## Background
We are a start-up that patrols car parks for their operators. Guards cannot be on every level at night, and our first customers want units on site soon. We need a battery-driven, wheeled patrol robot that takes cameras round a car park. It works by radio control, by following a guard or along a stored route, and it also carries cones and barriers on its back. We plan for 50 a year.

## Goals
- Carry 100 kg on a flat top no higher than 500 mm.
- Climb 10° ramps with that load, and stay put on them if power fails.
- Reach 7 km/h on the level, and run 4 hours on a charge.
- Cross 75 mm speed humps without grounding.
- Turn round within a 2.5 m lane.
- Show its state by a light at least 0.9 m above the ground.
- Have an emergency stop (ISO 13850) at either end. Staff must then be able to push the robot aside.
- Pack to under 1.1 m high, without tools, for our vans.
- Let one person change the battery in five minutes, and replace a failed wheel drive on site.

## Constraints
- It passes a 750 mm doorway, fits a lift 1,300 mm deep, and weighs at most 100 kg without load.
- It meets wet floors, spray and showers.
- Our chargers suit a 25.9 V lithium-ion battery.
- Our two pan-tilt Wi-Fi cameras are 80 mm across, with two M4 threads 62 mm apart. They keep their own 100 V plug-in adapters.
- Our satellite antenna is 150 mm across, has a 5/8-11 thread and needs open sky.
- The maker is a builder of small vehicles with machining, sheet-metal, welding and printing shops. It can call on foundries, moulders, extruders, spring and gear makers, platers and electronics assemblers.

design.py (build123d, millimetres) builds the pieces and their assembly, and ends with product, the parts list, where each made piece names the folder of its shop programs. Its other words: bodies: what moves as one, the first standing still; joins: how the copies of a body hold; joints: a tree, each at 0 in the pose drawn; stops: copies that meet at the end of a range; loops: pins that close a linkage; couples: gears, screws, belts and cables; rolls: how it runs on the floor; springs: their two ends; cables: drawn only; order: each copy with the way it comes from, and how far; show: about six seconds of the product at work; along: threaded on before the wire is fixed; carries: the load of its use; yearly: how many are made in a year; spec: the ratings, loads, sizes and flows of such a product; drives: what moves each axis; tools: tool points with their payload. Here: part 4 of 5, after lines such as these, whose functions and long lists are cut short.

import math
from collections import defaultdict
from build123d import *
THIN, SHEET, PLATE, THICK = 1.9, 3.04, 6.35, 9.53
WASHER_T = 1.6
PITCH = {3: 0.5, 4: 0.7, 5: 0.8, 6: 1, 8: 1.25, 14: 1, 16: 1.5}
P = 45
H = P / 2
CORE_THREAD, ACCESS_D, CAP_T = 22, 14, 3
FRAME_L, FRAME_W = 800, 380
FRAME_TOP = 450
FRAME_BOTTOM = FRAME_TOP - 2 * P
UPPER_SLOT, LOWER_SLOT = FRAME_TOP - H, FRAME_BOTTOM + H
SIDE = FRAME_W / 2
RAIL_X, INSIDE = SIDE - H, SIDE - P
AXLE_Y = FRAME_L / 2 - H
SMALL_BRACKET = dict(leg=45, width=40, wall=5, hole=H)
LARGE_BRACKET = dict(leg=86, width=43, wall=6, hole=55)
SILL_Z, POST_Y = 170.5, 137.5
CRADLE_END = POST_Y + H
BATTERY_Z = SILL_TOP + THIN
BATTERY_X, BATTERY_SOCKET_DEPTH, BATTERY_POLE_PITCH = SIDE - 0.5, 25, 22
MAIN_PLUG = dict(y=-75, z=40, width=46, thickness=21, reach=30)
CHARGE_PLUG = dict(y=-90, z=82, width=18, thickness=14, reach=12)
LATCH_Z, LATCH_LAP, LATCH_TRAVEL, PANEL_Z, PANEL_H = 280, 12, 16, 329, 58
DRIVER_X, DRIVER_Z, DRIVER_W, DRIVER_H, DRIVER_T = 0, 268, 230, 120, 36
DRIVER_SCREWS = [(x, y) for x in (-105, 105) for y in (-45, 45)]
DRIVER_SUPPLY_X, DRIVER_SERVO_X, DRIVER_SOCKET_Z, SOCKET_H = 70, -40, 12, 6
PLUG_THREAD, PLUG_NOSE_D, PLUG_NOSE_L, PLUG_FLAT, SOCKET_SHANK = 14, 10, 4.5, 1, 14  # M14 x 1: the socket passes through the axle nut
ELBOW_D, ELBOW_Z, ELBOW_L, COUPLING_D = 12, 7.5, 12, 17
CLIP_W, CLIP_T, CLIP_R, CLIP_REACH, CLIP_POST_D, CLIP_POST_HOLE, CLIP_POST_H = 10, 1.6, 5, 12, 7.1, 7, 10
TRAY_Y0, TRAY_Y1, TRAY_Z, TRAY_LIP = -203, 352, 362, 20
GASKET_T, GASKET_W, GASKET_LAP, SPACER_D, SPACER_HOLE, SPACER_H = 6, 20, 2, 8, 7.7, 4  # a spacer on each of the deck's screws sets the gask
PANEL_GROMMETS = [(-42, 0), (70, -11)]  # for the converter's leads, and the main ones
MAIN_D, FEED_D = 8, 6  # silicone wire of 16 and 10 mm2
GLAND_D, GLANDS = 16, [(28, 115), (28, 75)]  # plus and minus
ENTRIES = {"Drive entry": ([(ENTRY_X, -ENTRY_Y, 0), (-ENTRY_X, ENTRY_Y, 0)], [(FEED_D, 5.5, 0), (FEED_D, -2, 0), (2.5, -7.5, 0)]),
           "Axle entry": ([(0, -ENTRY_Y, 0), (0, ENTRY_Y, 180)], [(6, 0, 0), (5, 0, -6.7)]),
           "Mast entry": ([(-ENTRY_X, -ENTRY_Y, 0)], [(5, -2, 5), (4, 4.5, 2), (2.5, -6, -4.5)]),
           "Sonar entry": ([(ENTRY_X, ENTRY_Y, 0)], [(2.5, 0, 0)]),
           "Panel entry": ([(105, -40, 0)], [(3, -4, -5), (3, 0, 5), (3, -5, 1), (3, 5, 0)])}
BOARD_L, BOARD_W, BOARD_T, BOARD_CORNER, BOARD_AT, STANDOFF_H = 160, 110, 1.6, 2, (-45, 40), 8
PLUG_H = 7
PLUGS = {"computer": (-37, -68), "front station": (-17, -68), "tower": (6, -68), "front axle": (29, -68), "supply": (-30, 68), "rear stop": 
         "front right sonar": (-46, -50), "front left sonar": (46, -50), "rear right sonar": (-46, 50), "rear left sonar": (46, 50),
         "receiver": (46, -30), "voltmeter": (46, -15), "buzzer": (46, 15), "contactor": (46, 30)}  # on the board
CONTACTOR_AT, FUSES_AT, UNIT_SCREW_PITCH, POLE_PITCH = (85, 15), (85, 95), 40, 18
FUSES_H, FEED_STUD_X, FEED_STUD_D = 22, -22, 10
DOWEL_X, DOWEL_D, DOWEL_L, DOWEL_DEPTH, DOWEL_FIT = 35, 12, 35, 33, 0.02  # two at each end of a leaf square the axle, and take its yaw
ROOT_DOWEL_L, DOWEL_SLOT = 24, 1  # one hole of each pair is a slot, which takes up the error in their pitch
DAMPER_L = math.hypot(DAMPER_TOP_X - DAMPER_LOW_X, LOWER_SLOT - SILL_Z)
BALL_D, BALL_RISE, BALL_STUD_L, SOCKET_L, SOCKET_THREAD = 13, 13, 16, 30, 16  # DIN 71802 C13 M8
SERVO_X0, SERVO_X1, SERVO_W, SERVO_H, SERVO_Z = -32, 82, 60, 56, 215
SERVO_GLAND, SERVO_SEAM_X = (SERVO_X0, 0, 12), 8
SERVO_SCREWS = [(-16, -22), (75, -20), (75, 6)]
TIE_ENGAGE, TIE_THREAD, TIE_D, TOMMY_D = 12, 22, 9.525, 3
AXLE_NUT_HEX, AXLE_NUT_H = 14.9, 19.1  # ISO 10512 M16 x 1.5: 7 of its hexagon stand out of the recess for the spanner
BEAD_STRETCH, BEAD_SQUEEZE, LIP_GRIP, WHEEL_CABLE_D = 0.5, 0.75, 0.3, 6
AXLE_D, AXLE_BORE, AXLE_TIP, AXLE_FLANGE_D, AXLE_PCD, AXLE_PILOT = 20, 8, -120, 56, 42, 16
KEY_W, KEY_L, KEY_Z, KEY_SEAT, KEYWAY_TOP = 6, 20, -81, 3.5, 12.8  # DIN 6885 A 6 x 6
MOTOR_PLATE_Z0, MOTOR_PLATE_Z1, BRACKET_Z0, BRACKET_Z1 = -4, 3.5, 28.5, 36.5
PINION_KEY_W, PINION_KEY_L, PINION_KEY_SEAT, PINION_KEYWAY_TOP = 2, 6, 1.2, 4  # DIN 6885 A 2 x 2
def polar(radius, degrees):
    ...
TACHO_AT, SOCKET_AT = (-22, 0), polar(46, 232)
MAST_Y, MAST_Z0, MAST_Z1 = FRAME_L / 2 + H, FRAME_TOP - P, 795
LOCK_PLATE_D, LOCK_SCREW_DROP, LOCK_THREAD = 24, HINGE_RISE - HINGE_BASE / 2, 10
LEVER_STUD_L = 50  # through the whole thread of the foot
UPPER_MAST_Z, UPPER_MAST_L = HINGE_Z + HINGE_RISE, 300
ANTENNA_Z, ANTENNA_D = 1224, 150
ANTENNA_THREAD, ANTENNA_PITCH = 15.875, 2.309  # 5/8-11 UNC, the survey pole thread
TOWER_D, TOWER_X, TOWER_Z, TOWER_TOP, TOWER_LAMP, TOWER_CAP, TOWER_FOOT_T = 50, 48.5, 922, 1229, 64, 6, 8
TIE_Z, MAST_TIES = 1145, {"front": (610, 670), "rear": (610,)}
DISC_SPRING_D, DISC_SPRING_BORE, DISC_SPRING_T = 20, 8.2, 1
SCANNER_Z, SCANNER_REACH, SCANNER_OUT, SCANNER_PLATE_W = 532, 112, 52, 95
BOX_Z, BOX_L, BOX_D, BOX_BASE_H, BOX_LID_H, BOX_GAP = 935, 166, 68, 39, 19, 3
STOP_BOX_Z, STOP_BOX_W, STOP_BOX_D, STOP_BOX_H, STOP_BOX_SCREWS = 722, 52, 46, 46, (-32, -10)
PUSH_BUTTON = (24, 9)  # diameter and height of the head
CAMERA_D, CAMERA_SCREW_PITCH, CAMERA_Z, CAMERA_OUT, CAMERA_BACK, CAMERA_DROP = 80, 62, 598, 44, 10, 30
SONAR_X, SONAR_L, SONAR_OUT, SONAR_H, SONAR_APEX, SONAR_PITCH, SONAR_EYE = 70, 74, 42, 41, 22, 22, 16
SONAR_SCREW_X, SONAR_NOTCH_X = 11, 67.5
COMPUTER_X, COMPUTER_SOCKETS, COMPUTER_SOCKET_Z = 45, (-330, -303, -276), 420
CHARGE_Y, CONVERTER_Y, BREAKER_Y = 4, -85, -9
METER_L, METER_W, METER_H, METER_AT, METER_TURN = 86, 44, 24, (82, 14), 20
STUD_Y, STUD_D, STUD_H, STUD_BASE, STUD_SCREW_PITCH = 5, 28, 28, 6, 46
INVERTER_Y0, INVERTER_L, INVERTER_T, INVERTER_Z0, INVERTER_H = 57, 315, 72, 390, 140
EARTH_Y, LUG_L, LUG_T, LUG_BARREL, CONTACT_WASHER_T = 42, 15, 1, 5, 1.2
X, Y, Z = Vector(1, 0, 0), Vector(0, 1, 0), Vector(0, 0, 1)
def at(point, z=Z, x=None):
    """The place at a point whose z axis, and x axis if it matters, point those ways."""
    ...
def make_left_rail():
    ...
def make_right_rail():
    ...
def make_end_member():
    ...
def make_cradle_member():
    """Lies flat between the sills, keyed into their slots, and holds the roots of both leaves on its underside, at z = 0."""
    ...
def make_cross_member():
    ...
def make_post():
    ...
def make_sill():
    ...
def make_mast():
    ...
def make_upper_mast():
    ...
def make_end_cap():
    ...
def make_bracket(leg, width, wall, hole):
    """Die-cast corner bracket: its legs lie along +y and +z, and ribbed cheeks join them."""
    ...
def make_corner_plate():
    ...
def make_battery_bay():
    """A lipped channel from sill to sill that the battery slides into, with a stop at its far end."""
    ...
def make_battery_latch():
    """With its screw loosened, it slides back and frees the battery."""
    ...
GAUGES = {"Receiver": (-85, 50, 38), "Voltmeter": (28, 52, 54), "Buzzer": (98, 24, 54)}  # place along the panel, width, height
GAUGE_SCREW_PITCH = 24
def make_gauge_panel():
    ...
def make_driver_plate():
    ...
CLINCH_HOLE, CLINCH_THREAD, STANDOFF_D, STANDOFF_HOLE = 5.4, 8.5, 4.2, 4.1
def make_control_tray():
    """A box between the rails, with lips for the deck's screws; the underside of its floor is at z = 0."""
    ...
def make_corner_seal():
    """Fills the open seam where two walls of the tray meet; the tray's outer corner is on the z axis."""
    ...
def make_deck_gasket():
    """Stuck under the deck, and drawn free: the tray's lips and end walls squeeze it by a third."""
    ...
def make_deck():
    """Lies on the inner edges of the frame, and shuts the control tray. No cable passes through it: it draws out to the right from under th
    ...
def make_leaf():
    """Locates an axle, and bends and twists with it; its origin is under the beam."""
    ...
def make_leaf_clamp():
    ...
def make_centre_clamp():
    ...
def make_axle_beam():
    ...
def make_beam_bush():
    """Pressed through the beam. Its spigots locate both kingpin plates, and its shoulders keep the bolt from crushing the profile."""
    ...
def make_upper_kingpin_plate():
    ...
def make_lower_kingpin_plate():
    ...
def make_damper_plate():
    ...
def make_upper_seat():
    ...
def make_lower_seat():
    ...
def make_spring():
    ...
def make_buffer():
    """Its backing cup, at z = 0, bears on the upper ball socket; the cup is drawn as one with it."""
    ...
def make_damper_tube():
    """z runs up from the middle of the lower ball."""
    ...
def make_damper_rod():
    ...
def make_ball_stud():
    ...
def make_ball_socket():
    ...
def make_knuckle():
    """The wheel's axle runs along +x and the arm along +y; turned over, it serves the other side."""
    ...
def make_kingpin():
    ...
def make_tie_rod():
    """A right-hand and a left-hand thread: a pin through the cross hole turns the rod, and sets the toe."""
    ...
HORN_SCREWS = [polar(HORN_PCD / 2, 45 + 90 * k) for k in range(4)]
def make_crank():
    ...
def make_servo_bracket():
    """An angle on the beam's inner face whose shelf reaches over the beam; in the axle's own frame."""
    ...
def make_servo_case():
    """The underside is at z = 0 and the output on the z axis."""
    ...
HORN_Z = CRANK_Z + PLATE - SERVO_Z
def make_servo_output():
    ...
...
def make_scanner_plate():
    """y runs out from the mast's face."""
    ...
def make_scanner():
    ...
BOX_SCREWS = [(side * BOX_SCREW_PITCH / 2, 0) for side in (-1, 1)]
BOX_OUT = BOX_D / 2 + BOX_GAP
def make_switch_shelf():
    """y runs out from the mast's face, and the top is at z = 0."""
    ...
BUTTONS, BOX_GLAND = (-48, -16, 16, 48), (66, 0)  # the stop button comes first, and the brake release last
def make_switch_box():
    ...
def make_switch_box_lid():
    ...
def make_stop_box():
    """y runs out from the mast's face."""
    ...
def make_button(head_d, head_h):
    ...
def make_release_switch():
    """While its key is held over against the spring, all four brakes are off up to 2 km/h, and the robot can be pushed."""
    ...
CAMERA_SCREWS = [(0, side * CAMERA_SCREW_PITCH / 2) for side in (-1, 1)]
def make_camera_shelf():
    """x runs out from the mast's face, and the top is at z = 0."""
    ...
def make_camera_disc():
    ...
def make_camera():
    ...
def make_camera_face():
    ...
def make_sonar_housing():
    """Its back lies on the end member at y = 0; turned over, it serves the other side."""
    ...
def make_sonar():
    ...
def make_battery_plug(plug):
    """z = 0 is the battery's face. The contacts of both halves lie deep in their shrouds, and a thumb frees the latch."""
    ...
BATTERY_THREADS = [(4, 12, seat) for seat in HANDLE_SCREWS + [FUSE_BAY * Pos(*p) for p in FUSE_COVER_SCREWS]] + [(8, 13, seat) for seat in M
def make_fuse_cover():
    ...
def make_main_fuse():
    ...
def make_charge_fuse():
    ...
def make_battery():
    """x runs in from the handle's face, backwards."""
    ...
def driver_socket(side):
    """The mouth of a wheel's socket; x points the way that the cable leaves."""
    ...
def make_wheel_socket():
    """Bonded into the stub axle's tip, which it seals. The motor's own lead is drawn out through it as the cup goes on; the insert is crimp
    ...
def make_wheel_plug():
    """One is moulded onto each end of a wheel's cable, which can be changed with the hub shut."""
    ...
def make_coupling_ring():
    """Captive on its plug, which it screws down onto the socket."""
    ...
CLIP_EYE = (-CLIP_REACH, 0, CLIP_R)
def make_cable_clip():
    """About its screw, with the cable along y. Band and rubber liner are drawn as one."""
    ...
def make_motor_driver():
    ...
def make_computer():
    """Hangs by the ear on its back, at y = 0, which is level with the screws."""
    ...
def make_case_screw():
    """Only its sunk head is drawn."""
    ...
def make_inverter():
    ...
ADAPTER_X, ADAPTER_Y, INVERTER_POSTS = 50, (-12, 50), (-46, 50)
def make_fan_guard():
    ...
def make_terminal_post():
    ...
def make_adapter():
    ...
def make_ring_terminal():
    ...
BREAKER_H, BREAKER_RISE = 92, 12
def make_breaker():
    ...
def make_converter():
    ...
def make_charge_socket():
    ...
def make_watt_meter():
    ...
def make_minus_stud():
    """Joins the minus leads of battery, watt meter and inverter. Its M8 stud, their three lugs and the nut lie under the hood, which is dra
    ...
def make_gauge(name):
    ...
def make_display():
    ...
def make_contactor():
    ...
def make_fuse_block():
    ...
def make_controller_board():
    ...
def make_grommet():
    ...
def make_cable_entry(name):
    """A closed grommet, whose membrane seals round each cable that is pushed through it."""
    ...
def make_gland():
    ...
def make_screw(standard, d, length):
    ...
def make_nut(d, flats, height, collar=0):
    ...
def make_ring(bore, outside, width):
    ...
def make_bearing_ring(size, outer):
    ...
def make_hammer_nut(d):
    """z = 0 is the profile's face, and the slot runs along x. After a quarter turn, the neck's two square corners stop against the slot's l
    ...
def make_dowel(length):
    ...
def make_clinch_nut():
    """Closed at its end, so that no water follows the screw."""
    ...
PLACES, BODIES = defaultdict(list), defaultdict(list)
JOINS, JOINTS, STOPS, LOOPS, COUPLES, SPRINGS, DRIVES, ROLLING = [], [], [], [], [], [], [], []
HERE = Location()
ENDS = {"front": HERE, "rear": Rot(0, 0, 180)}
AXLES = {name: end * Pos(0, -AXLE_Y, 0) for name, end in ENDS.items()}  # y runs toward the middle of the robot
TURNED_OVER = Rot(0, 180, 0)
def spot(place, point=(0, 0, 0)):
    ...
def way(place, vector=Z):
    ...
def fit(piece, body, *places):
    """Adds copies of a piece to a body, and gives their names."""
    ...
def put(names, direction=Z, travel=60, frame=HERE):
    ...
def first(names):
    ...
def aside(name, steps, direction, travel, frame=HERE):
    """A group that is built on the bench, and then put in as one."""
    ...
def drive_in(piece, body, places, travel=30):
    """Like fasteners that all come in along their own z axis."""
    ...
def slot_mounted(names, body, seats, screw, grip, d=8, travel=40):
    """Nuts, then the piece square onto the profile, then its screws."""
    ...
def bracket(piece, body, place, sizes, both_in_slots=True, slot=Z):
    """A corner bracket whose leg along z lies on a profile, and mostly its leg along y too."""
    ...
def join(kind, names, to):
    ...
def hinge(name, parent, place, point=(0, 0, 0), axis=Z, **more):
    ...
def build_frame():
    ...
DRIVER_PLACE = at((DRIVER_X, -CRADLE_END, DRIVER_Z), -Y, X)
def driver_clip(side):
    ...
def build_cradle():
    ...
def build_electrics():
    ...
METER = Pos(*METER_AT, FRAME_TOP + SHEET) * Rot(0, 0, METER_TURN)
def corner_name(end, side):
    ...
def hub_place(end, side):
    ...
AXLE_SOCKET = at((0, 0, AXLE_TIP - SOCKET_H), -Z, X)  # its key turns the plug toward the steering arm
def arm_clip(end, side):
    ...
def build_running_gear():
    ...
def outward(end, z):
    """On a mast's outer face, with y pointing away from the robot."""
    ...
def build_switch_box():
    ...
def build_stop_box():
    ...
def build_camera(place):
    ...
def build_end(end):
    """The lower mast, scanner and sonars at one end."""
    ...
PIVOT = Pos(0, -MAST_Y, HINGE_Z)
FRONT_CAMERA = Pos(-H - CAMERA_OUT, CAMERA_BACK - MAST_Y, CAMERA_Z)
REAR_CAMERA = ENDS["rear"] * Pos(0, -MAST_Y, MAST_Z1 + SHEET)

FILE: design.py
def build_masts():
    f, m = "frame", "mast"
    shelf = Pos(-H, CAMERA_BACK - MAST_Y, CAMERA_Z) * Rot(0, 0, 180)
    steps = [*build_end("front"), *build_end("rear"), *slot_mounted(fit("Camera shelf", f, shelf), f, [shelf * at((0, CAMERA_BACK, -CAMERA_DROP), X, Z)], "Button screw M8x16", SHEET), *build_camera(FRONT_CAMERA),
             put(fit("Camera disc", f, REAR_CAMERA * Pos(0, 0, -SHEET))), drive_in("Button screw M8x16", f, [REAR_CAMERA]), *build_camera(REAR_CAMERA), *build_stop_box()]

    foot, head, washer = fit("Hinge foot", f, PIVOT), fit("Hinge head", m, PIVOT * TURNED_OVER), fit("Friction washer", f, PIVOT * Rot(0, 90, 0))
    join("glue", washer, foot)
    top = Pos(0, -MAST_Y, UPPER_MAST_Z + UPPER_MAST_L)
    tower = Pos(TOWER_X, -MAST_Y, TOWER_Z)
    lamps = fit("Tower body", m, tower) + fit("Tower cap", m, tower * Pos(0, 0, TOWER_BODY + 3 * TOWER_LAMP))
    lamps += [name for k, colour in enumerate(("Green", "Amber", "Red")) for name in fit(f"{colour} lamp", m, tower * Pos(0, 0, TOWER_BODY + k * TOWER_LAMP))]
    antenna = top * Pos(0, 0, POST_H)
    mast, tie = fit("Upper mast", m, Pos(0, -MAST_Y, UPPER_MAST_Z)), fit("Tower tie", m, Pos(0, -MAST_Y, TIE_Z))
    join("tie", tie, mast)
    upper = [first(mast), put(head, -Z), drive_in("Cap screw M8x20", m, [PIVOT * TURNED_OVER * Pos(0, 0, HINGE_SEAT)], 80),
             *build_switch_box(), *bracket("Small bracket", m, at((H, -MAST_Y, TOWER_Z - TOWER_FOOT_T), -Z, Y), SMALL_BRACKET, False),
             put(fit("Tower foot", m, tower * Pos(0, 0, -TOWER_FOOT_T)), X), put(lamps, X), drive_in("Cap screw M8x30", m, [tower * at((0, 0, -TOWER_FOOT_T - SMALL_BRACKET["wall"]), -Z)], 40),
             {"put": tie, "in_place": "tied"}, drive_in("Antenna post", m, [top]), put(fit("Antenna base", m, antenna) + fit("Antenna dome", m, antenna))]
    side = PIVOT * at((-H, 0, 0), -X, -Y)
    lock = [put(fit("Lock plate", f, side), -X, 20), drive_in("Button screw M4x10", f, [side * Pos(0, -LOCK_SCREW_DROP, THIN)])]
    stack = [PIVOT * at((-H - THIN - k * DISC_SPRING_T, 0, 0), -X, Z) for k in range(3)]
    discs, lever = [put(fit("Disc spring", f, place), -X, 20) for place in stack[:2]], fit("Clamp lever", "mast clamp", stack[2])
    JOINTS.append({"name": "mast clamp", "type": "screw", "on": f, "moves": "mast clamp", "at": spot(PIVOT), "axis": [-1, 0, 0], "pitch": PITCH[8], "range": [0, 15 * 360], "comes_out": True})  # a quarter turn frees the mast
    hinge(m, f, PIVOT, axis=-X, range=[0, 90], after={"mast clamp": 90}, holds_by=washer + head)
    STOPS.extend({"joint": m, "at": angle, "between": head + foot} for angle in (0, 90))
    return [*steps, put(foot), drive_in("Cap screw M8x20", f, [PIVOT * Pos(0, 0, HINGE_SEAT)], 80), put(washer, -X, 30), *aside("upper mast", upper, -X, 60), *lock, *discs, put(lever, -X, 60)]


# Every screw in the hubs, the steering and the suspension that has no lock nut goes in with thread-locker.
ORDER = [*build_frame(), *build_cradle(), *build_electrics(), *build_running_gear(), *build_masts()]


# ================================================================ cables
RED, BLACK_CABLE, GREY_CABLE = "#d8302a rubber", "black rubber", "#5c6070 rubber"
CABLES = []


def route(body, *points, frame=HERE, sweep=0):
    """Corners of a cable's way; where it hangs free, it starts to curve up to sweep earlier."""
    return [(body, Vector(spot(frame, p)), sweep) for p in points]


def lay(d, finish, through):
    """A cable through points, each with its body and its direction."""
    CABLES.append({"d": d, "finish": finish, "through": [[body, [round(v, 2) for v in p], [round(v, 4) for v in w]] for body, p, w in through]})


def entry(name, hole, z, end="front"):
    """A corner at that height, in line with one hole of a cable entry."""
    _, x, y = ENTRIES[name][1][hole]
    return route("frame", (x, y, z - TRAY_Z), frame=PLACES[name][0 if end == "front" else -1])


def cable(d, finish, corners):
    """Straight from corner to corner, and bent round each at a little over three diameters, or more."""
    legs = [b[1] - a[1] for a, b in zip(corners, corners[1:])]
    least = [0, *(d * max(3.1 * math.tan(math.radians(a.get_angle(b) / 2)), 1) for a, b in zip(legs, legs[1:])), 0]
    spare = [leg.length - a - b for leg, a, b in zip(legs, least, least[1:])]
    through = [(*corners[0][:2], legs[0].normalized())]
    for k, (body, p, sweep) in enumerate(corners[1:-1], 1):
        reach, before, after = least[k] + min(sweep, 0.4 * spare[k - 1], 0.4 * spare[k]), legs[k - 1].normalized(), legs[k].normalized()
        through += [(body, p - before * reach, before), (body, p + after * reach, after)]
    through.append((*corners[-1][:2], legs[-1].normalized()))
    lay(d, finish, through)


def to_plug(d, finish, corners, plug, z):
    """Up from its last corner to that height in the tray, across, and down into its plug on the controller."""
    last, x, y = corners[-1][1], BOARD_AT[0] + PLUGS[plug][0], BOARD_AT[1] + PLUGS[plug][1]
    cable(d, finish, corners + route("frame", *[(last.X, last.Y, z)][:last.Z < z], (x, y, z), (x, y, TRAY_Z + STANDOFF_H + BOARD_T + PLUG_H)))


UNDER = FRAME_BOTTOM - 15  # the level of the runs under the frame
DRIVER_Y, DRIVER_TOP = -CRADLE_END - SHEET - DRIVER_SOCKET_Z, DRIVER_Z + DRIVER_H / 2 + SOCKET_H
CONTACTOR_TOP, FUSES_TOP = TRAY_Z + THIN + 56, TRAY_Z + THIN + FUSES_H


def wire_wheel(end, side):
    """High-flex cable. It lies still from each plug to its clip; the loop of 230 between the clips takes steering and springing at a radius of 8 diameters or more."""
    k, f = f"{corner_name(end, side)} knuckle", "frame"
    hub, plate = hub_place(end, side), ENDS[end] * DRIVER_PLACE
    arm, ear = (clip * at(CLIP_EYE, Y * side) for clip in (arm_clip(end, side), plate * driver_clip(side)))
    outlet = (ELBOW_L, 0, ELBOW_Z)
    stations = [(k, hub * AXLE_SOCKET * at(outlet, X)), (k, arm * Pos(0, 0, -CLIP_W / 2)), (k, arm * Pos(0, 0, CLIP_W / 2)),
                (f"{end} axle", AXLES[end] * at((side * 138, 143, 145), Y)), (f, ENDS[end] * at((side * 130, DRIVER_Y - 1, 203), (0, 0.1, 1))),
                (f, ear * Pos(0, 0, -CLIP_W / 2)), (f, plate * Pos(0, 0, SHEET) * driver_socket(side) * at(outlet, -X))]
    lay(WHEEL_CABLE_D, BLACK_CABLE, [(body, spot(place), way(place)) for body, place in stations])
    cable(WHEEL_CABLE_D, BLACK_CABLE, route(k, (0, 0, MOTOR_BACK), (0, 0, AXLE_TIP + SOCKET_SHANK), frame=hub))


def wire_axle(end):
    base, axle, f = ENDS[end], AXLES[end], "frame"
    for side in (1, -1):
        corner, hub = corner_name(end, side), hub_place(end, side)
        k = f"{corner} knuckle"
        wire_wheel(end, side)
        for lead, dx, z in (([(21, -50.5, 20), (0, -58, 20)], 2, 20), ([(-24, -6, 7), (-24, -13, 7), (-27, -22, 17)], -2, 17)):  # brake, tachometer
            cable(2, RED, route(k, *lead, (SOCKET_AT[0] + dx, SOCKET_AT[1], z), (SOCKET_AT[0] + dx, SOCKET_AT[1], MOTOR_PLATE_Z0 + 11), frame=hub))
        x, y = side * (SONAR_X + SONAR_NOTCH_X), -FRAME_L / 2 - 2.5
        way_in = entry("Drive entry" if side > 0 else "Mast entry" if end == "front" else "Sonar entry", -1, UNDER, end)
        to_plug(2.5, BLACK_CABLE, route(f, (x - side * 9.5, y - 2.5, UPPER_SLOT), (x, y, UPPER_SLOT), (x, y, UNDER), (side * 105, -390, UNDER), frame=base) + way_in, f"{corner} sonar", 396)
    gland = SERVO_Z + SERVO_GLAND[2]
    cable(5, BLACK_CABLE, route(f"{end} axle", (SERVO_GLAND[0] - 8, 0, gland), (-62, 0, gland), (-92, 0, gland + 35), frame=axle, sweep=20)
          + route(f, (-86, -AXLE_Y, DRIVER_TOP + 17), (DRIVER_SERVO_X, DRIVER_Y, DRIVER_TOP + 17), (DRIVER_SERVO_X, DRIVER_Y, DRIVER_TOP), frame=base))
    to_plug(6, GREY_CABLE, route(f, (0, DRIVER_Y, DRIVER_TOP), frame=base), f"{end} axle", 404)


def under_mast(end):
    """Down a mast's side and past its foot bracket."""
    return route("frame", (BESIDE_MAST, -MAST_Y, 505), (55, -438, 460), (55, -438, UNDER), frame=ENDS[end])


def into_computer(x, y, z):
    """Over the front end member, and down beside the computer into a socket."""
    return route("frame", (x, -AXLE_Y, z), (-80, y, z), (-80, y, COMPUTER_SOCKET_Z), (COMPUTER_X - 90 - SOCKET_H, y, COMPUTER_SOCKET_Z))


def wire_masts():
    f, m = "frame", "mast"
    side = SCANNER_Z + 22
    scanner = [(25, -490, side), (43, -490, side), (31, -432, side)]
    cable(4, BLACK_CABLE, route(f, *scanner, (31, -432, 462)) + into_computer(31, COMPUTER_SOCKETS[0], 462))
    y = COMPUTER_SOCKETS[2]
    cable(4, BLACK_CABLE, route(f, *scanner, (31, -432, 535), (33, -392, 500), (60, -388, 457), frame=ENDS["rear"]) + route(f, (-RAIL_X, 388, 457), (-RAIL_X, 345, 443), (-RAIL_X, -230, 443), (-RAIL_X, y, 460))
          + into_computer(0, y, 460)[1:])
    cable(4, BLACK_CABLE, route(m, (0, -392.5, ANTENNA_Z + 12), (0, -392.5, 1215), (0, -406, 1180), (0, -406, 915), (0, -393, 890), (27, -396, 862))
          + route(f, (25, -412, 800), (25, -412, 468)) + into_computer(25, COMPUTER_SOCKETS[1], 468))
    to_plug(5, BLACK_CABLE, route(m, (44, -447, 926), (41, -464, 926), (41, -464, 895), (BESIDE_MAST, -441, 840)) + route(f, (BESIDE_MAST, -MAST_Y, 740)) + under_mast("front") + entry("Axle entry", 1, UNDER), "tower", 414)
    gland = spot(outward("front", BOX_Z), (BOX_GLAND[0], BOX_OUT, -20))
    to_plug(5, GREY_CABLE, route(m, gland, (*gland[:2], 895), (-105, -472, 845), sweep=25) + route(f, (-97, -465, 782), sweep=25)
            + route(f, (-27, -432, 745), (-27, -396, 730), (-8, -396, 700), (-8, -396, 474), (-110, -335, 474), (-110, -335, UNDER - 4)) + entry("Mast entry", 0, UNDER - 4), "front station", 408)
    to_plug(5, BLACK_CABLE, route(f, (20, -470, STOP_BOX_Z), (20, -470, 705), (BESIDE_MAST + 2, -460, 680), (BESIDE_MAST, -MAST_Y, 650), frame=ENDS["rear"]) + under_mast("rear") + entry("Axle entry", 1, UNDER, "rear"), "rear stop", 414)
    to_plug(4, GREY_CABLE, route(f, (-30, -275, LOWER_SLOT + 10), (-30, -275, UNDER - 4)) + entry("Mast entry", 1, UNDER - 4), "computer", 402)
    x, y = SIDE + ADAPTER_X, INVERTER_Y0 + INVERTER_L + 44
    low, high = (INVERTER_Z0 + INVERTER_H / 2 + z for z in ADAPTER_Y)
    cable(3, BLACK_CABLE, route(f, (27, 450, 806), (36, 459, 806), (36, 459, 780), (25, MAST_Y, 740), (25, MAST_Y, 480), (100, 400, 470), (170, 400, 530), (x, y - 10, 572), (x, y - 10, high + 26), sweep=25))
    under_stud = [(RAIL_X + 5.5, STUD_Y + side * STUD_SCREW_PITCH, 438) for side in (-1, 1)]  # in the slot's corner, past the hammer nuts
    cable(3, BLACK_CABLE, route(f, (-66.5, -374, 606), (-66.5, -358, 606), (-30, -388, 456), (RAIL_X, -388, 456), (RAIL_X, -345, 443), *under_stud, (RAIL_X, 360, 443), (RAIL_X, 395, 462),
                                (205, y + 18, low), (x, y + 18, low), (x, y, low)))


def on_stud(degrees):
    """Where a lead goes under the minus stud's hood."""
    x, y = polar(STUD_D / 2, degrees)
    return (RAIL_X + x, STUD_Y + y, FRAME_TOP + 17)


def wire_supply():
    """From the battery's plug to the fuse block, and the inverter's branch."""
    f = "frame"
    plus, minus = (Vector(BATTERY_X + MAIN_PLUG["reach"], MAIN_PLUG["y"], BATTERY_Z + MAIN_PLUG["z"] + side * BATTERY_POLE_PITCH / 2) for side in (-1, 1))
    post_x, breaker_top = SIDE + ADAPTER_X, FRAME_BOTTOM + P + BREAKER_RISE + BREAKER_H / 2
    post_plus, post_minus = (INVERTER_Z0 + INVERTER_H / 2 + z for z in INVERTER_POSTS)
    cable(MAIN_D, RED, route(f, plus, plus + X * 30, (232, 48, 208), (230, 20, 275), (222, -67, 368), (222, -67, 489), (214, -8, 489), (214, -8, breaker_top), sweep=25))
    cable(FEED_D, RED, route(f, (214, 6, breaker_top), (214, 6, 484), (post_x, 42, 484), (post_x, 42, post_plus + 9.5)))
    cable(MAIN_D, RED, route(f, (203, 6, breaker_top), (203, 6, 500)) + route(f, (METER_L / 2 + 16, 8, 16), (METER_L / 2, 8, 16), frame=METER))
    cable(MAIN_D, BLACK_CABLE, route(f, minus, minus + X * 38, (218, 14, 262), (213, -47, 368), (205, -51, 484), on_stud(-56), sweep=25))
    cable(FEED_D, BLACK_CABLE, route(f, on_stud(27), (post_x - 9, 43, post_minus - 4)))
    cable(MAIN_D, BLACK_CABLE, route(f, on_stud(135)) + route(f, (METER_L / 2 + 20, -8, 14), (METER_L / 2, -8, 14), frame=METER))
    grommet_y, grommet_z = PANEL_GROMMETS[1][0], PANEL_Z + PANEL_GROMMETS[1][1]
    for finish, side, gland in zip((RED, BLACK_CABLE), (1, -1), GLANDS):  # they loop behind the meter, so that it lifts off the deck
        apart = side * (MAIN_D + 1) / 2
        loop = route(f, (-METER_L / 2, apart, 12 + apart), (-70, apart, 12 + apart), (-70, 62, 12 + apart), frame=METER)
        down = route(f, (136, 62, 466 + apart), (176, 31, 467 + apart), (219 + apart, 31, 467 + apart), (219 + apart, 31, 410), (222 + apart, grommet_y + apart, grommet_z), (150, grommet_y + apart, grommet_z))
        cable(MAIN_D, finish, loop + down + route(f, (*gland, 311), (*gland, FUSES_TOP + 9), (FUSES_AT[0] + FEED_STUD_X - FEED_STUD_D / 2, gland[1], FUSES_TOP + 9)))
    inlet = Vector(BATTERY_X + CHARGE_PLUG["reach"], CHARGE_PLUG["y"], BATTERY_Z + CHARGE_PLUG["z"])
    cable(4, "#c8d4e4 rubber", route(f, (200, CHARGE_Y, SILL_Z + 22), (200, CHARGE_Y, 232), (209, -35, 270), inlet + X * 16, inlet, sweep=20))


def wire_power():
    f = "frame"
    cx, cy = CONTACTOR_AT
    poles = (cx - POLE_PITCH / 2, cx + POLE_PITCH / 2)
    for x in poles:
        cable(FEED_D, RED, route(f, (x, 54, FUSES_TOP), (x, 54, CONTACTOR_TOP), (x, cy + 15, CONTACTOR_TOP)))
    leads = {("front", RED): [(poles[0], cy - 15, CONTACTOR_TOP)], ("rear", RED): [(poles[1] + 4, cy - 11, CONTACTOR_TOP), (125, cy - 11, CONTACTOR_TOP), (125, 150, CONTACTOR_TOP)],
             ("front", BLACK_CABLE): [(102, 136, FUSES_TOP), (102, 136, 436)], ("rear", BLACK_CABLE): [(88, 136, FUSES_TOP), (88, 136, 429)]}
    for (end, finish), lead in leads.items():
        hole = 0 if finish == RED else 1
        cable(FEED_D, finish, route(f, *lead) + entry("Drive entry", hole, lead[-1][2], end) + entry("Drive entry", hole, DRIVER_TOP, end))
    to_plug(4, RED, route(f, (68, 136, FUSES_TOP)), "supply", 421)
    to_plug(3, BLACK_CABLE, route(f, (cx - 20, cy, 400)), "contactor", 400)
    for hole, (name, x, z) in enumerate((("Receiver", 150, 392), ("Voltmeter", 125, 396), ("Buzzer", 110, 392))):
        to_plug(3, BLACK_CABLE, route(f, (SIDE + THIN, GAUGES[name][0], PANEL_Z), (x, GAUGES[name][0], PANEL_Z)) + entry("Panel entry", hole, PANEL_Z), name.lower(), z)
    converter = UPPER_SLOT - 21
    cable(3, "#f08a20 rubber", route(f, (199, -63, converter), (199, -63, 390), (207, -38, 365), (207, -38, PANEL_Z)) + entry("Panel entry", 3, PANEL_Z) + entry("Panel entry", 3, 380)
          + route(f, (128, -10, 378), (128, 70, 378), (FUSES_AT[0] + 28, 70, 378)))
    cable(3, "#e8c830 rubber", route(f, (199, -69, converter), (199, -69, 388), (205, -45, 363), (205, -45, PANEL_Z), (132, -48, PANEL_Z + 2), (130, -215, UNDER), (110, -280, UNDER), (110, -280, LOWER_SLOT + 10)))
    lug = SIDE + CONTACT_WASHER_T + LUG_BARREL / 2
    cable(3, "#58a838 rubber", route(f, (lug, EARTH_Y + LUG_L, LOWER_SLOT), (lug, 68, LOWER_SLOT), (216, 68, 374), (216, 68, INVERTER_Z0)))


wire_axle("front")
wire_axle("rear")
wire_masts()
wire_supply()
wire_power()


def copies(piece, name):
    return [place * piece for place in PLACES[name]]


if __name__ == "__main__":
    assembly = Compound(children=[
        *copies(make_left_rail(), "Left rail"),  # Left rail
        *copies(make_right_rail(), "Right rail"),  # Right rail
        *copies(make_end_member(), "End member"),  # End member
        *copies(make_cradle_member(), "Cradle member"),  # Cradle member
        *copies(make_cross_member(), "Cross member"),  # Cross member
        *copies(make_post(), "Post"),  # Post
        *copies(make_sill(), "Sill"),  # Sill
        *copies(make_axle_beam(), "Axle beam"),  # Axle beam
        *copies(make_mast(), "Mast"),  # Mast
        *copies(make_upper_mast(), "Upper mast"),  # Upper mast
        *copies(make_end_cap(), "End cap"),  # End cap
        *copies(make_bracket(**LARGE_BRACKET), "Large bracket"),  # Large bracket
        *copies(make_bracket(**SMALL_BRACKET), "Small bracket"),  # Small bracket
        *copies(make_corner_plate(), "Corner plate"),  # Corner plate
        *copies(make_battery_bay(), "Battery bay"),  # Battery bay
        *copies(make_battery_latch(), "Battery latch"),  # Battery latch
        *copies(make_gauge_panel(), "Gauge panel"),  # Gauge panel
        *copies(make_driver_plate(), "Driver plate"),  # Driver plate
        *copies(make_control_tray(), "Control tray"),  # Control tray
        *copies(make_deck(), "Deck"),  # Deck
        *copies(make_deck_gasket(), "Deck gasket"),  # Deck gasket
        *copies(make_ring(4.3, SPACER_D, SPACER_H), "Deck spacer"),  # Deck spacer
        *copies(make_corner_seal(), "Corner seal"),  # Corner seal
        *copies(make_leaf(), "Leaf"),  # Leaf
        *copies(make_dowel(DOWEL_L), "Leaf dowel"),  # Leaf dowel
        *copies(make_dowel(ROOT_DOWEL_L), "Root dowel"),  # Root dowel
        *copies(make_leaf_clamp(), "Leaf clamp"),  # Leaf clamp
        *copies(make_centre_clamp(), "Centre clamp"),  # Centre clamp
        *copies(make_upper_kingpin_plate(), "Upper kingpin plate"),  # Upper kingpin plate
        *copies(make_lower_kingpin_plate(), "Lower kingpin plate"),  # Lower kingpin plate
        *copies(make_beam_bush(), "Beam bush"),  # Beam bush
        *copies(make_damper_plate(), "Damper plate"),  # Damper plate
        *copies(make_crank(), "Crank"),  # Crank
        *copies(make_servo_bracket(), "Servo bracket"),  # Servo bracket
        *copies(make_upper_seat(), "Upper spring seat"),  # Upper spring seat
        *copies(make_lower_seat(), "Lower spring seat"),  # Lower spring seat
        *copies(make_spring(), "Coil spring"),  # Coil spring
        *copies(make_buffer(), "Buffer"),  # Buffer
        *copies(make_damper_tube(), "Damper tube"),  # Damper tube
        *copies(make_damper_rod(), "Damper rod"),  # Damper rod
        *copies(make_ball_stud(), "Ball stud"),  # Ball stud
        *copies(make_ball_socket(), "Ball socket"),  # Ball socket
        *copies(make_ball_stud(), "Left-hand ball stud"),  # Left-hand ball stud
        *copies(make_ball_socket(), "Left-hand ball socket"),  # Left-hand ball socket
        *copies(make_nut(8, 13, 4), "Left-hand nut"),  # Left-hand nut
        *copies(make_knuckle(), "Knuckle"),  # Knuckle
        *copies(make_kingpin(), "Kingpin"),  # Kingpin
        *copies(make_tie_rod(), "Tie rod"),  # Tie rod
        *copies(make_servo_case(), "Servo case"),  # Servo case
        *copies(make_servo_output(), "Servo output"),  # Servo output
        *copies(make_tyre(), "Tyre"),  # Tyre
        *copies(make_hub_drum(), "Hub drum"),  # Hub drum
        *copies(make_hub_cover(), "Hub cover"),  # Hub cover
        *copies(make_drive_flange(), "Drive flange"),  # Drive flange
        *copies(make_circlip(), "Circlip"),  # Circlip
        *copies(make_hub_washer(), "Hub washer"),  # Hub washer
        *copies(make_stub_axle(), "Stub axle"),  # Stub axle
        *copies(make_cable_bush(), "Cable bush"),  # Cable bush
        *copies(make_key(KEY_W, KEY_L), "Key"),  # Key
        *copies(make_axle_collar(), "Axle collar"),  # Axle collar
        *copies(make_lip_seal(), "Lip seal"),  # Lip seal
        *copies(make_motor_cup(), "Motor cup"),  # Motor cup
        *copies(make_motor_case(), "Motor case"),  # Motor case
        *copies(make_motor_magnets(), "Motor magnets"),  # Motor magnets
        *copies(make_brush_gear(), "Brush gear"),  # Brush gear
        *copies(make_armature(), "Armature"),  # Armature
        *copies(make_brake_body(), "Brake body"),  # Brake body
        *copies(make_brake_disc(), "Brake disc"),  # Brake disc
        *copies(make_tachometer(), "Tachometer"),  # Tachometer
        *copies(make_motor_plate(), "Motor plate"),  # Motor plate
        *copies(make_gear_bracket(), "Gear bracket"),  # Gear bracket
        *copies(make_pillar(), "Pillar"),  # Pillar
        *copies(make_pinion(), "Pinion"),  # Pinion
        *copies(make_key(PINION_KEY_W, PINION_KEY_L), "Pinion key"),  # Pinion key
        *copies(make_gear_wheel(), "Gear wheel"),  # Gear wheel
        *copies(make_first_shaft(), "First shaft"),  # First shaft
        *copies(make_second_shaft(), "Second shaft"),  # Second shaft
        *copies(make_output_gear(), "Output gear"),  # Output gear
        *copies(make_hinge_foot(), "Hinge foot"),  # Hinge foot
        *copies(make_hinge_head(), "Hinge head"),  # Hinge head
        *copies(make_friction_washer(), "Friction washer"),  # Friction washer
        *copies(make_lock_plate(), "Lock plate"),  # Lock plate
        *copies(make_disc_spring(), "Disc spring"),  # Disc spring
        *copies(make_clamp_lever(), "Clamp lever"),  # Clamp lever
        *copies(make_antenna_post(), "Antenna post"),  # Antenna post
        *copies(make_antenna_base(), "Antenna base"),  # Antenna base
        *copies(make_antenna_dome(), "Antenna dome"),  # Antenna dome
        *copies(make_tower_foot(), "Tower foot"),  # Tower foot
        *copies(make_tower_body(), "Tower body"),  # Tower body
        *copies(make_tower_lamp(), "Green lamp"),  # Green lamp
        *copies(make_tower_lamp(), "Amber lamp"),  # Amber lamp
        *copies(make_tower_lamp(), "Red lamp"),  # Red lamp
        *copies(make_tower_cap(), "Tower cap"),  # Tower cap
        *copies(make_cable_tie(TOWER_BUNDLE, 180), "Tower tie"),  # Tower tie
        *copies(make_cable_tie(FRONT_BUNDLE, -90), "Front mast tie"),  # Front mast tie
        *copies(make_cable_tie(REAR_BUNDLE, -90), "Rear mast tie"),  # Rear mast tie
        *copies(make_scanner_plate(), "Scanner plate"),  # Scanner plate
        *copies(make_scanner(), "Scanner"),  # Scanner
        *copies(make_switch_shelf(), "Switch shelf"),  # Switch shelf
        *copies(make_switch_box(), "Switch box"),  # Switch box
        *copies(make_switch_box_lid(), "Switch box lid"),  # Switch box lid
        *copies(make_button(29, 30), "Front stop button"),  # Front stop button
        *copies(make_button(*PUSH_BUTTON), "Push button"),  # Push button
        *copies(make_release_switch(), "Brake release switch"),  # Brake release switch
        *copies(make_case_screw(), "Switch box screw"),  # Switch box screw
        *copies(make_stop_box(), "Stop box"),  # Stop box
        *copies(make_button(29, 18), "Rear stop button"),  # Rear stop button
        *copies(make_camera_shelf(), "Camera shelf"),  # Camera shelf
        *copies(make_camera_disc(), "Camera disc"),  # Camera disc
        *copies(make_camera(), "Camera"),  # Camera
        *copies(make_camera_face(), "Camera face"),  # Camera face
        *copies(make_sonar_housing(), "Sonar housing"),  # Sonar housing
        *copies(make_sonar(), "Sonar"),  # Sonar
        *copies(make_battery(), "Battery"),  # Battery
        *copies(make_main_fuse(), "Main fuse"),  # Main fuse
        *copies(make_charge_fuse(), "Charge fuse"),  # Charge fuse
        *copies(make_fuse_cover(), "Fuse cover"),  # Fuse cover
        *copies(make_battery_plug(MAIN_PLUG), "Battery plug"),  # Battery plug
        *copies(make_battery_plug(CHARGE_PLUG), "Charge plug"),  # Charge plug
        *copies(make_motor_driver(), "Motor driver"),  # Motor driver
        *copies(make_wheel_plug(), "Wheel plug"),  # Wheel plug
        *copies(make_coupling_ring(), "Coupling ring"),  # Coupling ring
        *copies(make_wheel_socket(), "Wheel socket"),  # Wheel socket
        *copies(make_cable_clip(), "Cable clip"),  # Cable clip
        *copies(make_computer(), "Computer"),  # Computer
        *copies(make_inverter(), "Inverter"),  # Inverter
        *copies(make_fan_guard(), "Inverter fan"),  # Inverter fan
        *copies(make_case_screw(), "Inverter screw"),  # Inverter screw
        *copies(make_terminal_post(), "Inverter plus post"),  # Inverter plus post
        *copies(make_terminal_post(), "Inverter minus post"),  # Inverter minus post
        *copies(make_adapter(), "Camera adapter"),  # Camera adapter
        *copies(make_ring_terminal(), "Ring terminal"),  # Ring terminal
        *copies(make_ring(5.1, 14, CONTACT_WASHER_T), "Contact washer"),  # Contact washer
        *copies(make_breaker(), "Breaker"),  # Breaker
        *copies(make_converter(), "Converter"),  # Converter
        *copies(make_charge_socket(), "Charge socket"),  # Charge socket
        *copies(make_watt_meter(), "Watt meter"),  # Watt meter
        *copies(make_minus_stud(), "Minus stud"),  # Minus stud
        *copies(make_gauge("Receiver"), "Receiver"),  # Receiver
        *copies(make_gauge("Voltmeter"), "Voltmeter"),  # Voltmeter
        *copies(make_display(), "Voltmeter display"),  # Voltmeter display
        *copies(make_gauge("Buzzer"), "Buzzer"),  # Buzzer
        *copies(make_contactor(), "Contactor"),  # Contactor
        *copies(make_fuse_block(), "Fuse block"),  # Fuse block
        *copies(make_controller_board(), "Controller board"),  # Controller board
        *copies(make_grommet(), "Grommet"),  # Grommet
        *copies(make_cable_entry("Drive entry"), "Drive entry"),  # Drive entry
        *copies(make_cable_entry("Axle entry"), "Axle entry"),  # Axle entry
        *copies(make_cable_entry("Mast entry"), "Mast entry"),  # Mast entry
        *copies(make_cable_entry("Sonar entry"), "Sonar entry"),  # Sonar entry
        *copies(make_cable_entry("Panel entry"), "Panel entry"),  # Panel entry
        *copies(make_gland(), "Cable gland"),  # Cable gland
        *copies(make_nut(GLAND_D, 22, 5), "Gland nut"),  # Gland nut
        *copies(make_bearing_ring("698", False), "Bearing 698 inner ring"),  # Bearing 698 inner ring

        *copies(make_bearing_ring("698", True), "Bearing 698 outer ring"),  # Bearing 698 outer ring
        *copies(make_bearing_ring("6804", False), "Bearing 6804 inner ring"),  # Bearing 6804 inner ring
        *copies(make_bearing_ring("6804", True), "Bearing 6804 outer ring"),  # Bearing 6804 outer ring
        *copies(make_bearing_ring("6002", False), "Bearing 6002 inner ring"),  # Bearing 6002 inner ring
        *copies(make_bearing_ring("6002", True), "Bearing 6002 outer ring"),  # Bearing 6002 outer ring
        *copies(make_bearing_ring("6904", False), "Bearing 6904 inner ring"),  # Bearing 6904 inner ring
        *copies(make_bearing_ring("6904", True), "Bearing 6904 outer ring"),  # Bearing 6904 outer ring
        *copies(make_hammer_nut(5), "Hammer nut M5"),  # Hammer nut M5
        *copies(make_hammer_nut(6), "Hammer nut M6"),  # Hammer nut M6
        *copies(make_hammer_nut(8), "Hammer nut M8"),  # Hammer nut M8
        *copies(make_nut(8, 13, 6.8, 2.4), "Lock nut M8"),  # Lock nut M8
        *copies(make_nut(8, 13, 4), "Thin nut M8"),  # Thin nut M8
        *copies(make_nut(16, 24, AXLE_NUT_HEX, AXLE_NUT_H - AXLE_NUT_HEX), "Axle nut"),  # Axle nut
        *copies(make_ring(6.4, 12, WASHER_T), "Washer M6"),  # Washer M6
        *copies(make_ring(8.4, 16, WASHER_T), "Washer M8"),  # Washer M8
        *copies(make_ring(17, 30, 3), "Washer M16"),  # Washer M16
        *copies(make_clinch_nut(), "Clinch nut M4"),  # Clinch nut M4
        *copies(make_ring(3, STANDOFF_D, STANDOFF_H), "Standoff M3x8"),  # Standoff M3x8
        *copies(make_ring(4, CLIP_POST_D, CLIP_POST_H), "Standoff M4x10"),  # Standoff M4x10
        *copies(make_screw("ISO7380", 4, 10), "Button screw M4x10"),  # Button screw M4x10
        *copies(make_screw("ISO7380", 4, 12), "Button screw M4x12"),  # Button screw M4x12
        *copies(make_screw("ISO7380", 5, 12), "Button screw M5x12"),  # Button screw M5x12
        *copies(make_screw("ISO7380", 5, 16), "Button screw M5x16"),  # Button screw M5x16
        *copies(make_screw("ISO7380", 5, 40), "Button screw M5x40"),  # Button screw M5x40
        *copies(make_screw("ISO7380", 6, 16), "Button screw M6x16"),  # Button screw M6x16
        *copies(make_screw("ISO7380", 8, 12), "Button screw M8x12"),  # Button screw M8x12
        *copies(make_screw("ISO7380", 8, 16), "Button screw M8x16"),  # Button screw M8x16
        *copies(make_screw("ISO4762", 3, 6), "Cap screw M3x6"),  # Cap screw M3x6
        *copies(make_screw("ISO4762", 3, 8), "Cap screw M3x8"),  # Cap screw M3x8
        *copies(make_screw("ISO4762", 3, 12), "Cap screw M3x12"),  # Cap screw M3x12
        *copies(make_screw("ISO4762", 4, 25), "Cap screw M4x25"),  # Cap screw M4x25
        *copies(make_screw("ISO4762", 5, 16), "Cap screw M5x16"),  # Cap screw M5x16
        *copies(make_screw("ISO4762", 5, 20), "Cap screw M5x20"),  # Cap screw M5x20
        *copies(make_screw("ISO4762", 5, 50), "Cap screw M5x50"),  # Cap screw M5x50
        *copies(make_screw("ISO4762", 6, 25), "Cap screw M6x25"),  # Cap screw M6x25
        *copies(make_screw("ISO4762", 8, 12), "Cap screw M8x12"),  # Cap screw M8x12
        *copies(make_screw("ISO4762", 8, 16), "Cap screw M8x16"),  # Cap screw M8x16
        *copies(make_screw("ISO4762", 8, 20), "Cap screw M8x20"),  # Cap screw M8x20
        *copies(make_screw("ISO4762", 8, 25), "Cap screw M8x25"),  # Cap screw M8x25
        *copies(make_screw("ISO4762", 8, 30), "Cap screw M8x30"),  # Cap screw M8x30
        *copies(make_screw("ISO4762", 8, 40), "Cap screw M8x40"),  # Cap screw M8x40
        *copies(make_screw("ISO4762", 8, 50), "Cap screw M8x50"),  # Cap screw M8x50
        *copies(make_screw("ISO4762", 8, 80), "Cap screw M8x80"),  # Cap screw M8x80
        *copies(make_screw("ISO10642", 4, 16), "Countersunk screw M4x16"),  # Countersunk screw M4x16
        *copies(make_screw("ISO10642", 5, 10), "Countersunk screw M5x10"),  # Countersunk screw M5x10
        *copies(make_screw("ISO10642", 6, 16), "Countersunk screw M6x16"),  # Countersunk screw M6x16
    ])


def made(folder, material, finish, **more):
    return {"folder": folder, "material": material, "finish": finish, **more}


def bought(name, finish, grams, **more):
    return {"bought": name, "finish": finish, "grams": grams, **more}


def thread(male, d, start, end, pitch=None):
    return {"male": male, "d": d, "pitch": pitch or PITCH[d], "from": list(start), "to": list(end)}


def tapped(d, points, z0, z1):
    return [thread(False, d, (x, y, z0), (x, y, z1)) for x, y in points]


def barrel_thread(mouth):
    return thread(True, PLUG_THREAD, spot(mouth, (0, 0, -SOCKET_H)), spot(mouth))


ANODISED = "#1e1e24 anodised"
BLACK, GLOSS, SILVER, CAST, ZINC = "#1e1e24 paint", "#101014 paint", "aluminium", "#a4a6ae paint", "zinc steel"
BLACK_PLASTIC, WHITE_PLASTIC, BLUE_PLASTIC = "#1a1a1c plastic", "#f0f0f2 plastic", "#4a86d8 plastic"
MOTOR = "flat brushed DC motor 24 V 180 W 3,330 rpm with thermistor and a 6 mm lead from the middle of its back, shaft end 6 h6 x 7.5 with a 2 mm key seat"
BRAKE = "spring-applied brake 24 V 6 W 0.8 N m with its own shaft and bearings, shaft end 6 h6 x 7.5 with a 2 mm key seat"
WHEEL_PLUG = "moulded right-angle plug with M14 x 1 coupling ring, keyed, IP67, 2 x 25 A and 7 signal contacts"
SERVO = "steering servo 24 V 60 W 20 N m with absolute encoder, RS-485, IP65"
DAMPER, BALL_JOINT = "oil damper 28 x 74 stroke with end stops, M8 ends", "angle ball joint DIN 71802 C13 M8"
LEFT_BALL_JOINT = "angle ball joint DIN 71802 C13 M8 with a left-hand socket"
ANTENNA, TOWER, CAMERA = "GNSS survey antenna 150 mm", "LED signal tower 50 mm 24 V 3 W, three tiers, IP65", "pan-tilt Wi-Fi network camera 9 V 5 W"
STATION = "control station IP65 with a two-contact stop button, two push buttons and a three-contact spring-return key switch"
STOP_STATION = "emergency stop station IP65 with two contacts"
INVERTER, VOLTMETER = "sine-wave inverter 24 V to 100 V 350 W with its own 25 A fuse", "battery voltmeter 24 V, IP65"
WHEEL_BEARING = "ball bearing 6904-2RS C3, 20 x 37 x 9"
STUD_THREAD = [thread(True, 8, (0, 0, -BALL_RISE), (0, 0, -BALL_RISE - BALL_STUD_L))]
SOCKET_THREADS = [thread(False, 8, (SOCKET_L, 0, 0), (SOCKET_L - SOCKET_THREAD, 0, 0))]
GAUGE_THREADS = tapped(3, [(0, -GAUGE_SCREW_PITCH / 2), (0, GAUGE_SCREW_PITCH / 2)], 0, 7)

product = {
    "name": "SUPPOT four-wheel car-park patrol robot",
    "yearly": 50,
    "pieces": {
        "Left rail": made("left_rail", "aluminium 6063-T6", ANODISED),
        "Right rail": made("right_rail", "aluminium 6063-T6", ANODISED),
        "End member": made("end_member", "aluminium 6063-T6", ANODISED),
        "Cradle member": made("cradle_member", "aluminium 6061-T6", ANODISED),
        "Cross member": made("cross_member", "aluminium 6063-T6", ANODISED),
        "Post": made("post", "aluminium 6063-T6", ANODISED),
        "Sill": made("sill", "aluminium 6063-T6", ANODISED),
        "Axle beam": made("axle_beam", "aluminium 6063-T6", ANODISED),
        "Mast": made("mast", "aluminium 6063-T6", SILVER),
        "Upper mast": made("upper_mast", "aluminium 6063-T6", SILVER, threads=[thread(False, 8, (0, 0, z0), (0, 0, z1)) for z0, z1 in ((0, CORE_THREAD), (UPPER_MAST_L, UPPER_MAST_L - CORE_THREAD))]),
        "End cap": bought("end cap for 45 x 45 profile", BLACK_PLASTIC, 7),
        "Large bracket": bought("die-cast corner bracket 86 x 86 for 45 profile", CAST, 165, material="aluminium A380"),
        "Small bracket": bought("die-cast corner bracket 45 x 45 for 45 profile", CAST, 58, material="aluminium A380"),
        "Corner plate": made("corner_plate", "mild steel S235", ZINC),
        "Battery bay": made("battery_bay", "aluminium 5052-H32", BLACK),
        "Battery latch": made("battery_latch", "mild steel S235", ZINC),
        "Gauge panel": made("gauge_panel", "aluminium 5052-H32", BLACK),
        "Driver plate": made("driver_plate", "aluminium 5052-H32", BLACK),
        "Control tray": made("control_tray", "aluminium 5052-H32", SILVER),
        "Deck": made("deck", "aluminium 5052-H32", "#e4e4e8 paint"),
        "Deck gasket": made("deck_gasket", "foam", "black rubber"),
        "Deck spacer": bought("spacer sleeve 4.3 x 8 x 4", SILVER, 0.4, material="aluminium 6061-T6"),
        "Corner seal": bought("bead of neutral-cure silicone sealant", "#b4b4b6 rubber", 2, material="silicone"),
        "Leaf": made("leaf", "spring steel", "#b4bab6 paint"),
        "Leaf dowel": {"bought": "ISO2338 12x35"},
        "Root dowel": {"bought": "ISO2338 12x24"},
        "Leaf clamp": made("leaf_clamp", "mild steel S235", ZINC),
        "Centre clamp": made("centre_clamp", "mild steel S235", ZINC),
        "Upper kingpin plate": made("upper_kingpin_plate", "mild steel S235", ZINC),
        "Lower kingpin plate": made("lower_kingpin_plate", "mild steel S235", ZINC),
        "Beam bush": made("beam_bush", "steel C45", ZINC),
        "Damper plate": made("damper_plate", "mild steel S235", ZINC),
        "Crank": made("crank", "mild steel S235", ZINC),
        "Servo bracket": made("servo_bracket", "mild steel S235", ZINC),
        "Upper spring seat": made("upper_spring_seat", "acetal (POM)", BLUE_PLASTIC),
        "Lower spring seat": made("lower_spring_seat", "acetal (POM)", BLUE_PLASTIC),
        "Coil spring": made("coil_spring", "spring steel", "#6fb4d8 paint"),
        "Buffer": bought("polyurethane bump stop 22 x 25 in a steel cup, for an 8 mm damper rod", "#d4d0c6 rubber", 12, material="TPU"),
        "Damper tube": bought(DAMPER, "black paint", 190, threads=[thread(True, 8, (0, 0, SOCKET_L), (0, 0, SOCKET_L - TIE_ENGAGE))]),
        "Damper rod": bought(DAMPER, "chrome", 60, threads=[thread(True, 8, (0, 0, DAMPER_L - SOCKET_L), (0, 0, DAMPER_L - SOCKET_L + TIE_ENGAGE))]),
        "Ball stud": bought(BALL_JOINT, ZINC, 19, threads=STUD_THREAD),
        "Ball socket": bought(BALL_JOINT, ZINC, 33, threads=SOCKET_THREADS),
        "Left-hand ball stud": bought(LEFT_BALL_JOINT, ZINC, 19, threads=STUD_THREAD),
        "Left-hand ball socket": bought(LEFT_BALL_JOINT, ZINC, 33, threads=SOCKET_THREADS),  # its thread, the nut's and the tie rod's inner one are left-hand, but listed without their hand
        "Left-hand nut": bought("thin nut M8, left-hand", ZINC, 3, material="steel", threads=tapped(8, [(0, 0)], 0, 4)),
        "Knuckle": made("knuckle", "aluminium 7075-T6", SILVER),
        "Kingpin": made("kingpin", "alloy steel 42CrMo4", ZINC),
        "Tie rod": made("tie_rod", "stainless steel 303", "stainless steel"),
        "Servo case": bought(SERVO, "#b7a998 paint", 950, threads=tapped(5, SERVO_SCREWS, 0, 12)),
        "Servo output": bought(SERVO, "steel", 90, threads=tapped(4, HORN_SCREWS, HORN_Z, HORN_Z + 7.5)),
        "Tyre": bought("tyre 57-203, grey, foam-filled", "#b4b4b6 rubber", 1150, material="rubber NR"),  # grams include the foam core, which is drawn solid with the casing
        "Hub drum": made("hub_drum", "aluminium A356", GLOSS),
        "Hub cover": made("hub_cover", "aluminium A356", GLOSS),
        "Drive flange": made("drive_flange", "alloy steel 42CrMo4", "blackened steel"),
        "Circlip": bought("internal circlip DIN 472 37 x 1.5", "blackened steel", 3.7, material="spring steel", flexible=True),
        "Hub washer": made("hub_washer", "steel C45", "blackened steel"),
        "Stub axle": made("stub_axle", "alloy steel 42CrMo4", ZINC),
        "Cable bush": bought("rubber cable bush for a 6 mm cable in an 8 mm hole", "black rubber", 0.4, material="rubber EPDM"),
        "Key": bought("parallel key DIN 6885 A 6 x 6 x 20", "steel", 5),
        "Axle collar": made("axle_collar", "aluminium 6061-T6", "#c8281e anodised"),
        "Lip seal": bought("lip seal 25 x 32 x 4 NBR", "black rubber", 4, material="rubber NBR"),
        "Motor cup": made("motor_cup", "aluminium 6061-T6", "aluminium"),
        "Motor case": bought(MOTOR, ZINC, 640),
        "Motor magnets": bought(MOTOR, "dark grey", 170),
        "Brush gear": bought(MOTOR, "#6b4a2b plastic", 20),
        "Armature": bought(MOTOR, "copper", 230),
        "Brake body": bought(BRAKE, "blackened steel", 140),
        "Brake disc": bought(BRAKE, "steel", 18),
        "Tachometer": bought("two-channel Hall gear-tooth sensor 5 V, quadrature outputs", BLACK_PLASTIC, 4),
        "Motor plate": made("motor_plate", "aluminium 7075-T6", "aluminium"),
        "Gear bracket": made("gear_bracket", "aluminium 7075-T6", "aluminium"),
        "Pillar": made("pillar", "aluminium 6061-T6", "aluminium"),
        "Pinion": made("pinion", "case-hardening steel 16MnCr5", "steel"),
        "Pinion key": bought("parallel key DIN 6885 A 2 x 2 x 6", "steel", 0.2),
        "Gear wheel": made("gear_wheel", "case-hardening steel 16MnCr5", "steel"),
        "First shaft": made("first_shaft", "case-hardening steel 16MnCr5", "steel"),
        "Second shaft": made("second_shaft", "case-hardening steel 16MnCr5", "steel"),
        "Output gear": made("output_gear", "case-hardening steel 16MnCr5", "steel"),
        "Hinge foot": made("hinge_foot", "aluminium 6061-T6", SILVER),
        "Hinge head": made("hinge_head", "aluminium 6061-T6", SILVER),
        "Friction washer": made("friction_washer", "phenolic laminate", "#6b4a2b plastic"),
        "Lock plate": made("lock_plate", "stainless steel 304", "stainless steel"),
        "Disc spring": bought("disc spring 20 x 8.2 x 1", "blackened steel", 2, material="spring steel"),
        "Clamp lever": bought(f"adjustable clamp lever M8 x {LEVER_STUD_L}", BLACK_PLASTIC, 75, threads=[thread(True, 8, (0, 0, -24), (0, 0, -LEVER_STUD_L))]),
        "Antenna post": made("antenna_post", "aluminium 6061-T6", SILVER, threads=[thread(True, 8, (0, 0, -2.5), (0, 0, -18))]),
        "Antenna base": bought(ANTENNA, "#3a3c3c plastic", 220, threads=[thread(False, ANTENNA_THREAD, (0, 0, 0), (0, 0, 21), ANTENNA_PITCH)]),
        "Antenna dome": bought(ANTENNA, WHITE_PLASTIC, 110),
        "Tower foot": made("tower_foot", "acetal (POM)", BLACK_PLASTIC),
        "Tower body": bought(TOWER, WHITE_PLASTIC, 140, threads=tapped(8, [(0, 0)], 0, 18)),
        "Green lamp": bought(TOWER, "#5fe0a0 plastic", 45),
        "Amber lamp": bought(TOWER, "#f0a020 plastic", 45),
        "Red lamp": bought(TOWER, "#e03030 plastic", 45),
        "Tower cap": bought(TOWER, WHITE_PLASTIC, 10),
        "Tower tie": bought("cable tie 4.8 x 300", BLACK_PLASTIC, 2, material="PA6", flexible=True),
        "Front mast tie": bought("cable tie 4.8 x 300", WHITE_PLASTIC, 2, material="PA6", flexible=True),
        "Rear mast tie": bought("cable tie 4.8 x 300", WHITE_PLASTIC, 2, material="PA6", flexible=True),
        "Scanner plate": made("scanner_plate", "aluminium 5052-H32", BLACK),
        "Scanner": bought("2D laser scanner 270 degrees, 12 V 4 W, IP65", BLACK_PLASTIC, 130),
        "Switch shelf": made("switch_shelf", "PA12", BLACK_PLASTIC),
        "Switch box": bought(STATION, "#2a2c2c plastic", 130, threads=tapped(5, BOX_SCREWS, 0, 12)),
        "Switch box lid": bought(STATION, WHITE_PLASTIC, 60),
        "Front stop button": bought(STATION, "#e04838 plastic", 45),
        "Push button": bought(STATION, BLACK_PLASTIC, 25),
        "Brake release switch": bought(STATION, BLACK_PLASTIC, 50),
        "Switch box screw": bought(STATION, ZINC, 0.5),
        "Stop box": bought(STOP_STATION, "#2a2c2c plastic", 50),
        "Rear stop button": bought(STOP_STATION, "#e04838 plastic", 45),
        "Camera shelf": made("camera_shelf", "aluminium 5052-H32", SILVER),
        "Camera disc": made("camera_disc", "aluminium 5052-H32", SILVER),
        "Camera": bought(CAMERA, WHITE_PLASTIC, 180, threads=tapped(4, CAMERA_SCREWS, 0, 10)),
        "Camera face": bought(CAMERA, BLACK_PLASTIC, 10),
        "Sonar housing": made("sonar_housing", "PA12", BLACK_PLASTIC),
        "Sonar": bought("ultrasonic range module 40 kHz, 5 V", "aluminium", 9),
        "Battery": bought("lithium-ion battery 25.9 V 51.2 Ah, 130 A peak, with protection board and thermistor, two shrouded sockets and a fuse holder for each", "#1c1c20 plastic", 9000,
                          threads=[thread(False, d, spot(seat), spot(seat, (0, 0, -depth))) for d, depth, seat in BATTERY_THREADS]),
        "Main fuse": bought("bolt-down fuse 150 A 58 V, M8", BLACK_PLASTIC, 12),
        "Charge fuse": bought("blade fuse 15 A 58 V", BLUE_PLASTIC, 1.5),
        "Fuse cover": made("fuse_cover", "ABS V0", "#1c1c20 plastic"),
        "Battery plug": bought("two-pole DC connector 120 A for 16 mm2, keyed, shrouded, with latch and face seal, IP67", BLACK_PLASTIC, 70, material="PC"),
        "Charge plug": bought("two-pole DC connector 15 A, keyed, shrouded, with latch and face seal, IP67", BLACK_PLASTIC, 10, material="PC"),
        "Motor driver": bought("dual regenerative motor driver 24 V 2 x 30 A with a separate 24 V logic supply, voltage clamp, encoder, thermistor and enable inputs, RS-485 and a fused 5 A servo outlet, potted, IP67", "#77777c paint", 800,
                               threads=tapped(4, DRIVER_SCREWS, 0, 10) + [barrel_thread(driver_socket(side)) for side in (-1, 1)]),
        "Wheel plug": bought(WHEEL_PLUG, BLACK_PLASTIC, 6),
        "Coupling ring": bought(WHEEL_PLUG, "steel", 4, threads=tapped(PLUG_THREAD, [(0, 0)], 1 - SOCKET_H, 0)),
        "Wheel socket": bought("socket M14 x 1 with an 8 mm shank and a front-loaded crimp insert, keyed, IP67 when potted, 2 x 25 A and 7 signal contacts", "steel", 7, threads=[barrel_thread(HERE)]),
        "Cable clip": bought("rubber-lined P-clip for a 6 mm cable, 10 wide, M4", "black rubber", 3),
        "Computer": bought("fanless navigation computer IP65, 12 V 25 W, with RS-232 port, Wi-Fi, LTE modem, inertial sensor and GNSS receiver", "#e8e8ea paint", 700),
        "Inverter": bought(INVERTER, "#1583d0 paint", 2300),
        "Inverter fan": bought(INVERTER, "#77777c plastic", 20),
        "Inverter screw": bought(INVERTER, ZINC, 0.5),
        "Inverter plus post": bought(INVERTER, "#c8281e plastic", 15),
        "Inverter minus post": bought(INVERTER, BLACK_PLASTIC, 15),
        "Camera adapter": bought("plug-in power adapter 100 V to 9 V 0.6 A", BLACK_PLASTIC, 60),
        "Ring terminal": bought("ring terminal M5 for 2.5 mm2", ZINC, 1, material="copper"),
        "Contact washer": bought("contact washer 5.1 x 14", ZINC, 1.2, material="steel"),  # its teeth bite through the anodising; they are left off
        "Breaker": bought("main circuit breaker and isolator 24 V 125 A, IP65", BLACK_PLASTIC, 180),
        "Converter": bought("DC-DC converter 24 V to 12 V 5 A, potted, IP65", "aluminium", 75),
        "Charge socket": bought("charging socket 29.4 V 10 A with sealing lid, IP65", WHITE_PLASTIC, 45),
        "Watt meter": bought("in-line watt meter 60 V 150 A", "#d8453c paint", 85),
        "Minus stud": bought("insulated junction stud M8, 48 V 250 A, with hood", BLACK_PLASTIC, 60),
        "Receiver": bought("radio control receiver 2.4 GHz, 5 V, IP65", "#b8b8c4 plastic", 20, threads=GAUGE_THREADS),
        "Voltmeter": bought(VOLTMETER, "#5c6672 plastic", 30, threads=GAUGE_THREADS),
        "Voltmeter display": bought(VOLTMETER, "#8fe0f5 plastic", 4),
        "Buzzer": bought("low-charge buzzer 24 V 20 mA, IP65", "#b8b8c4 plastic", 15, threads=GAUGE_THREADS),
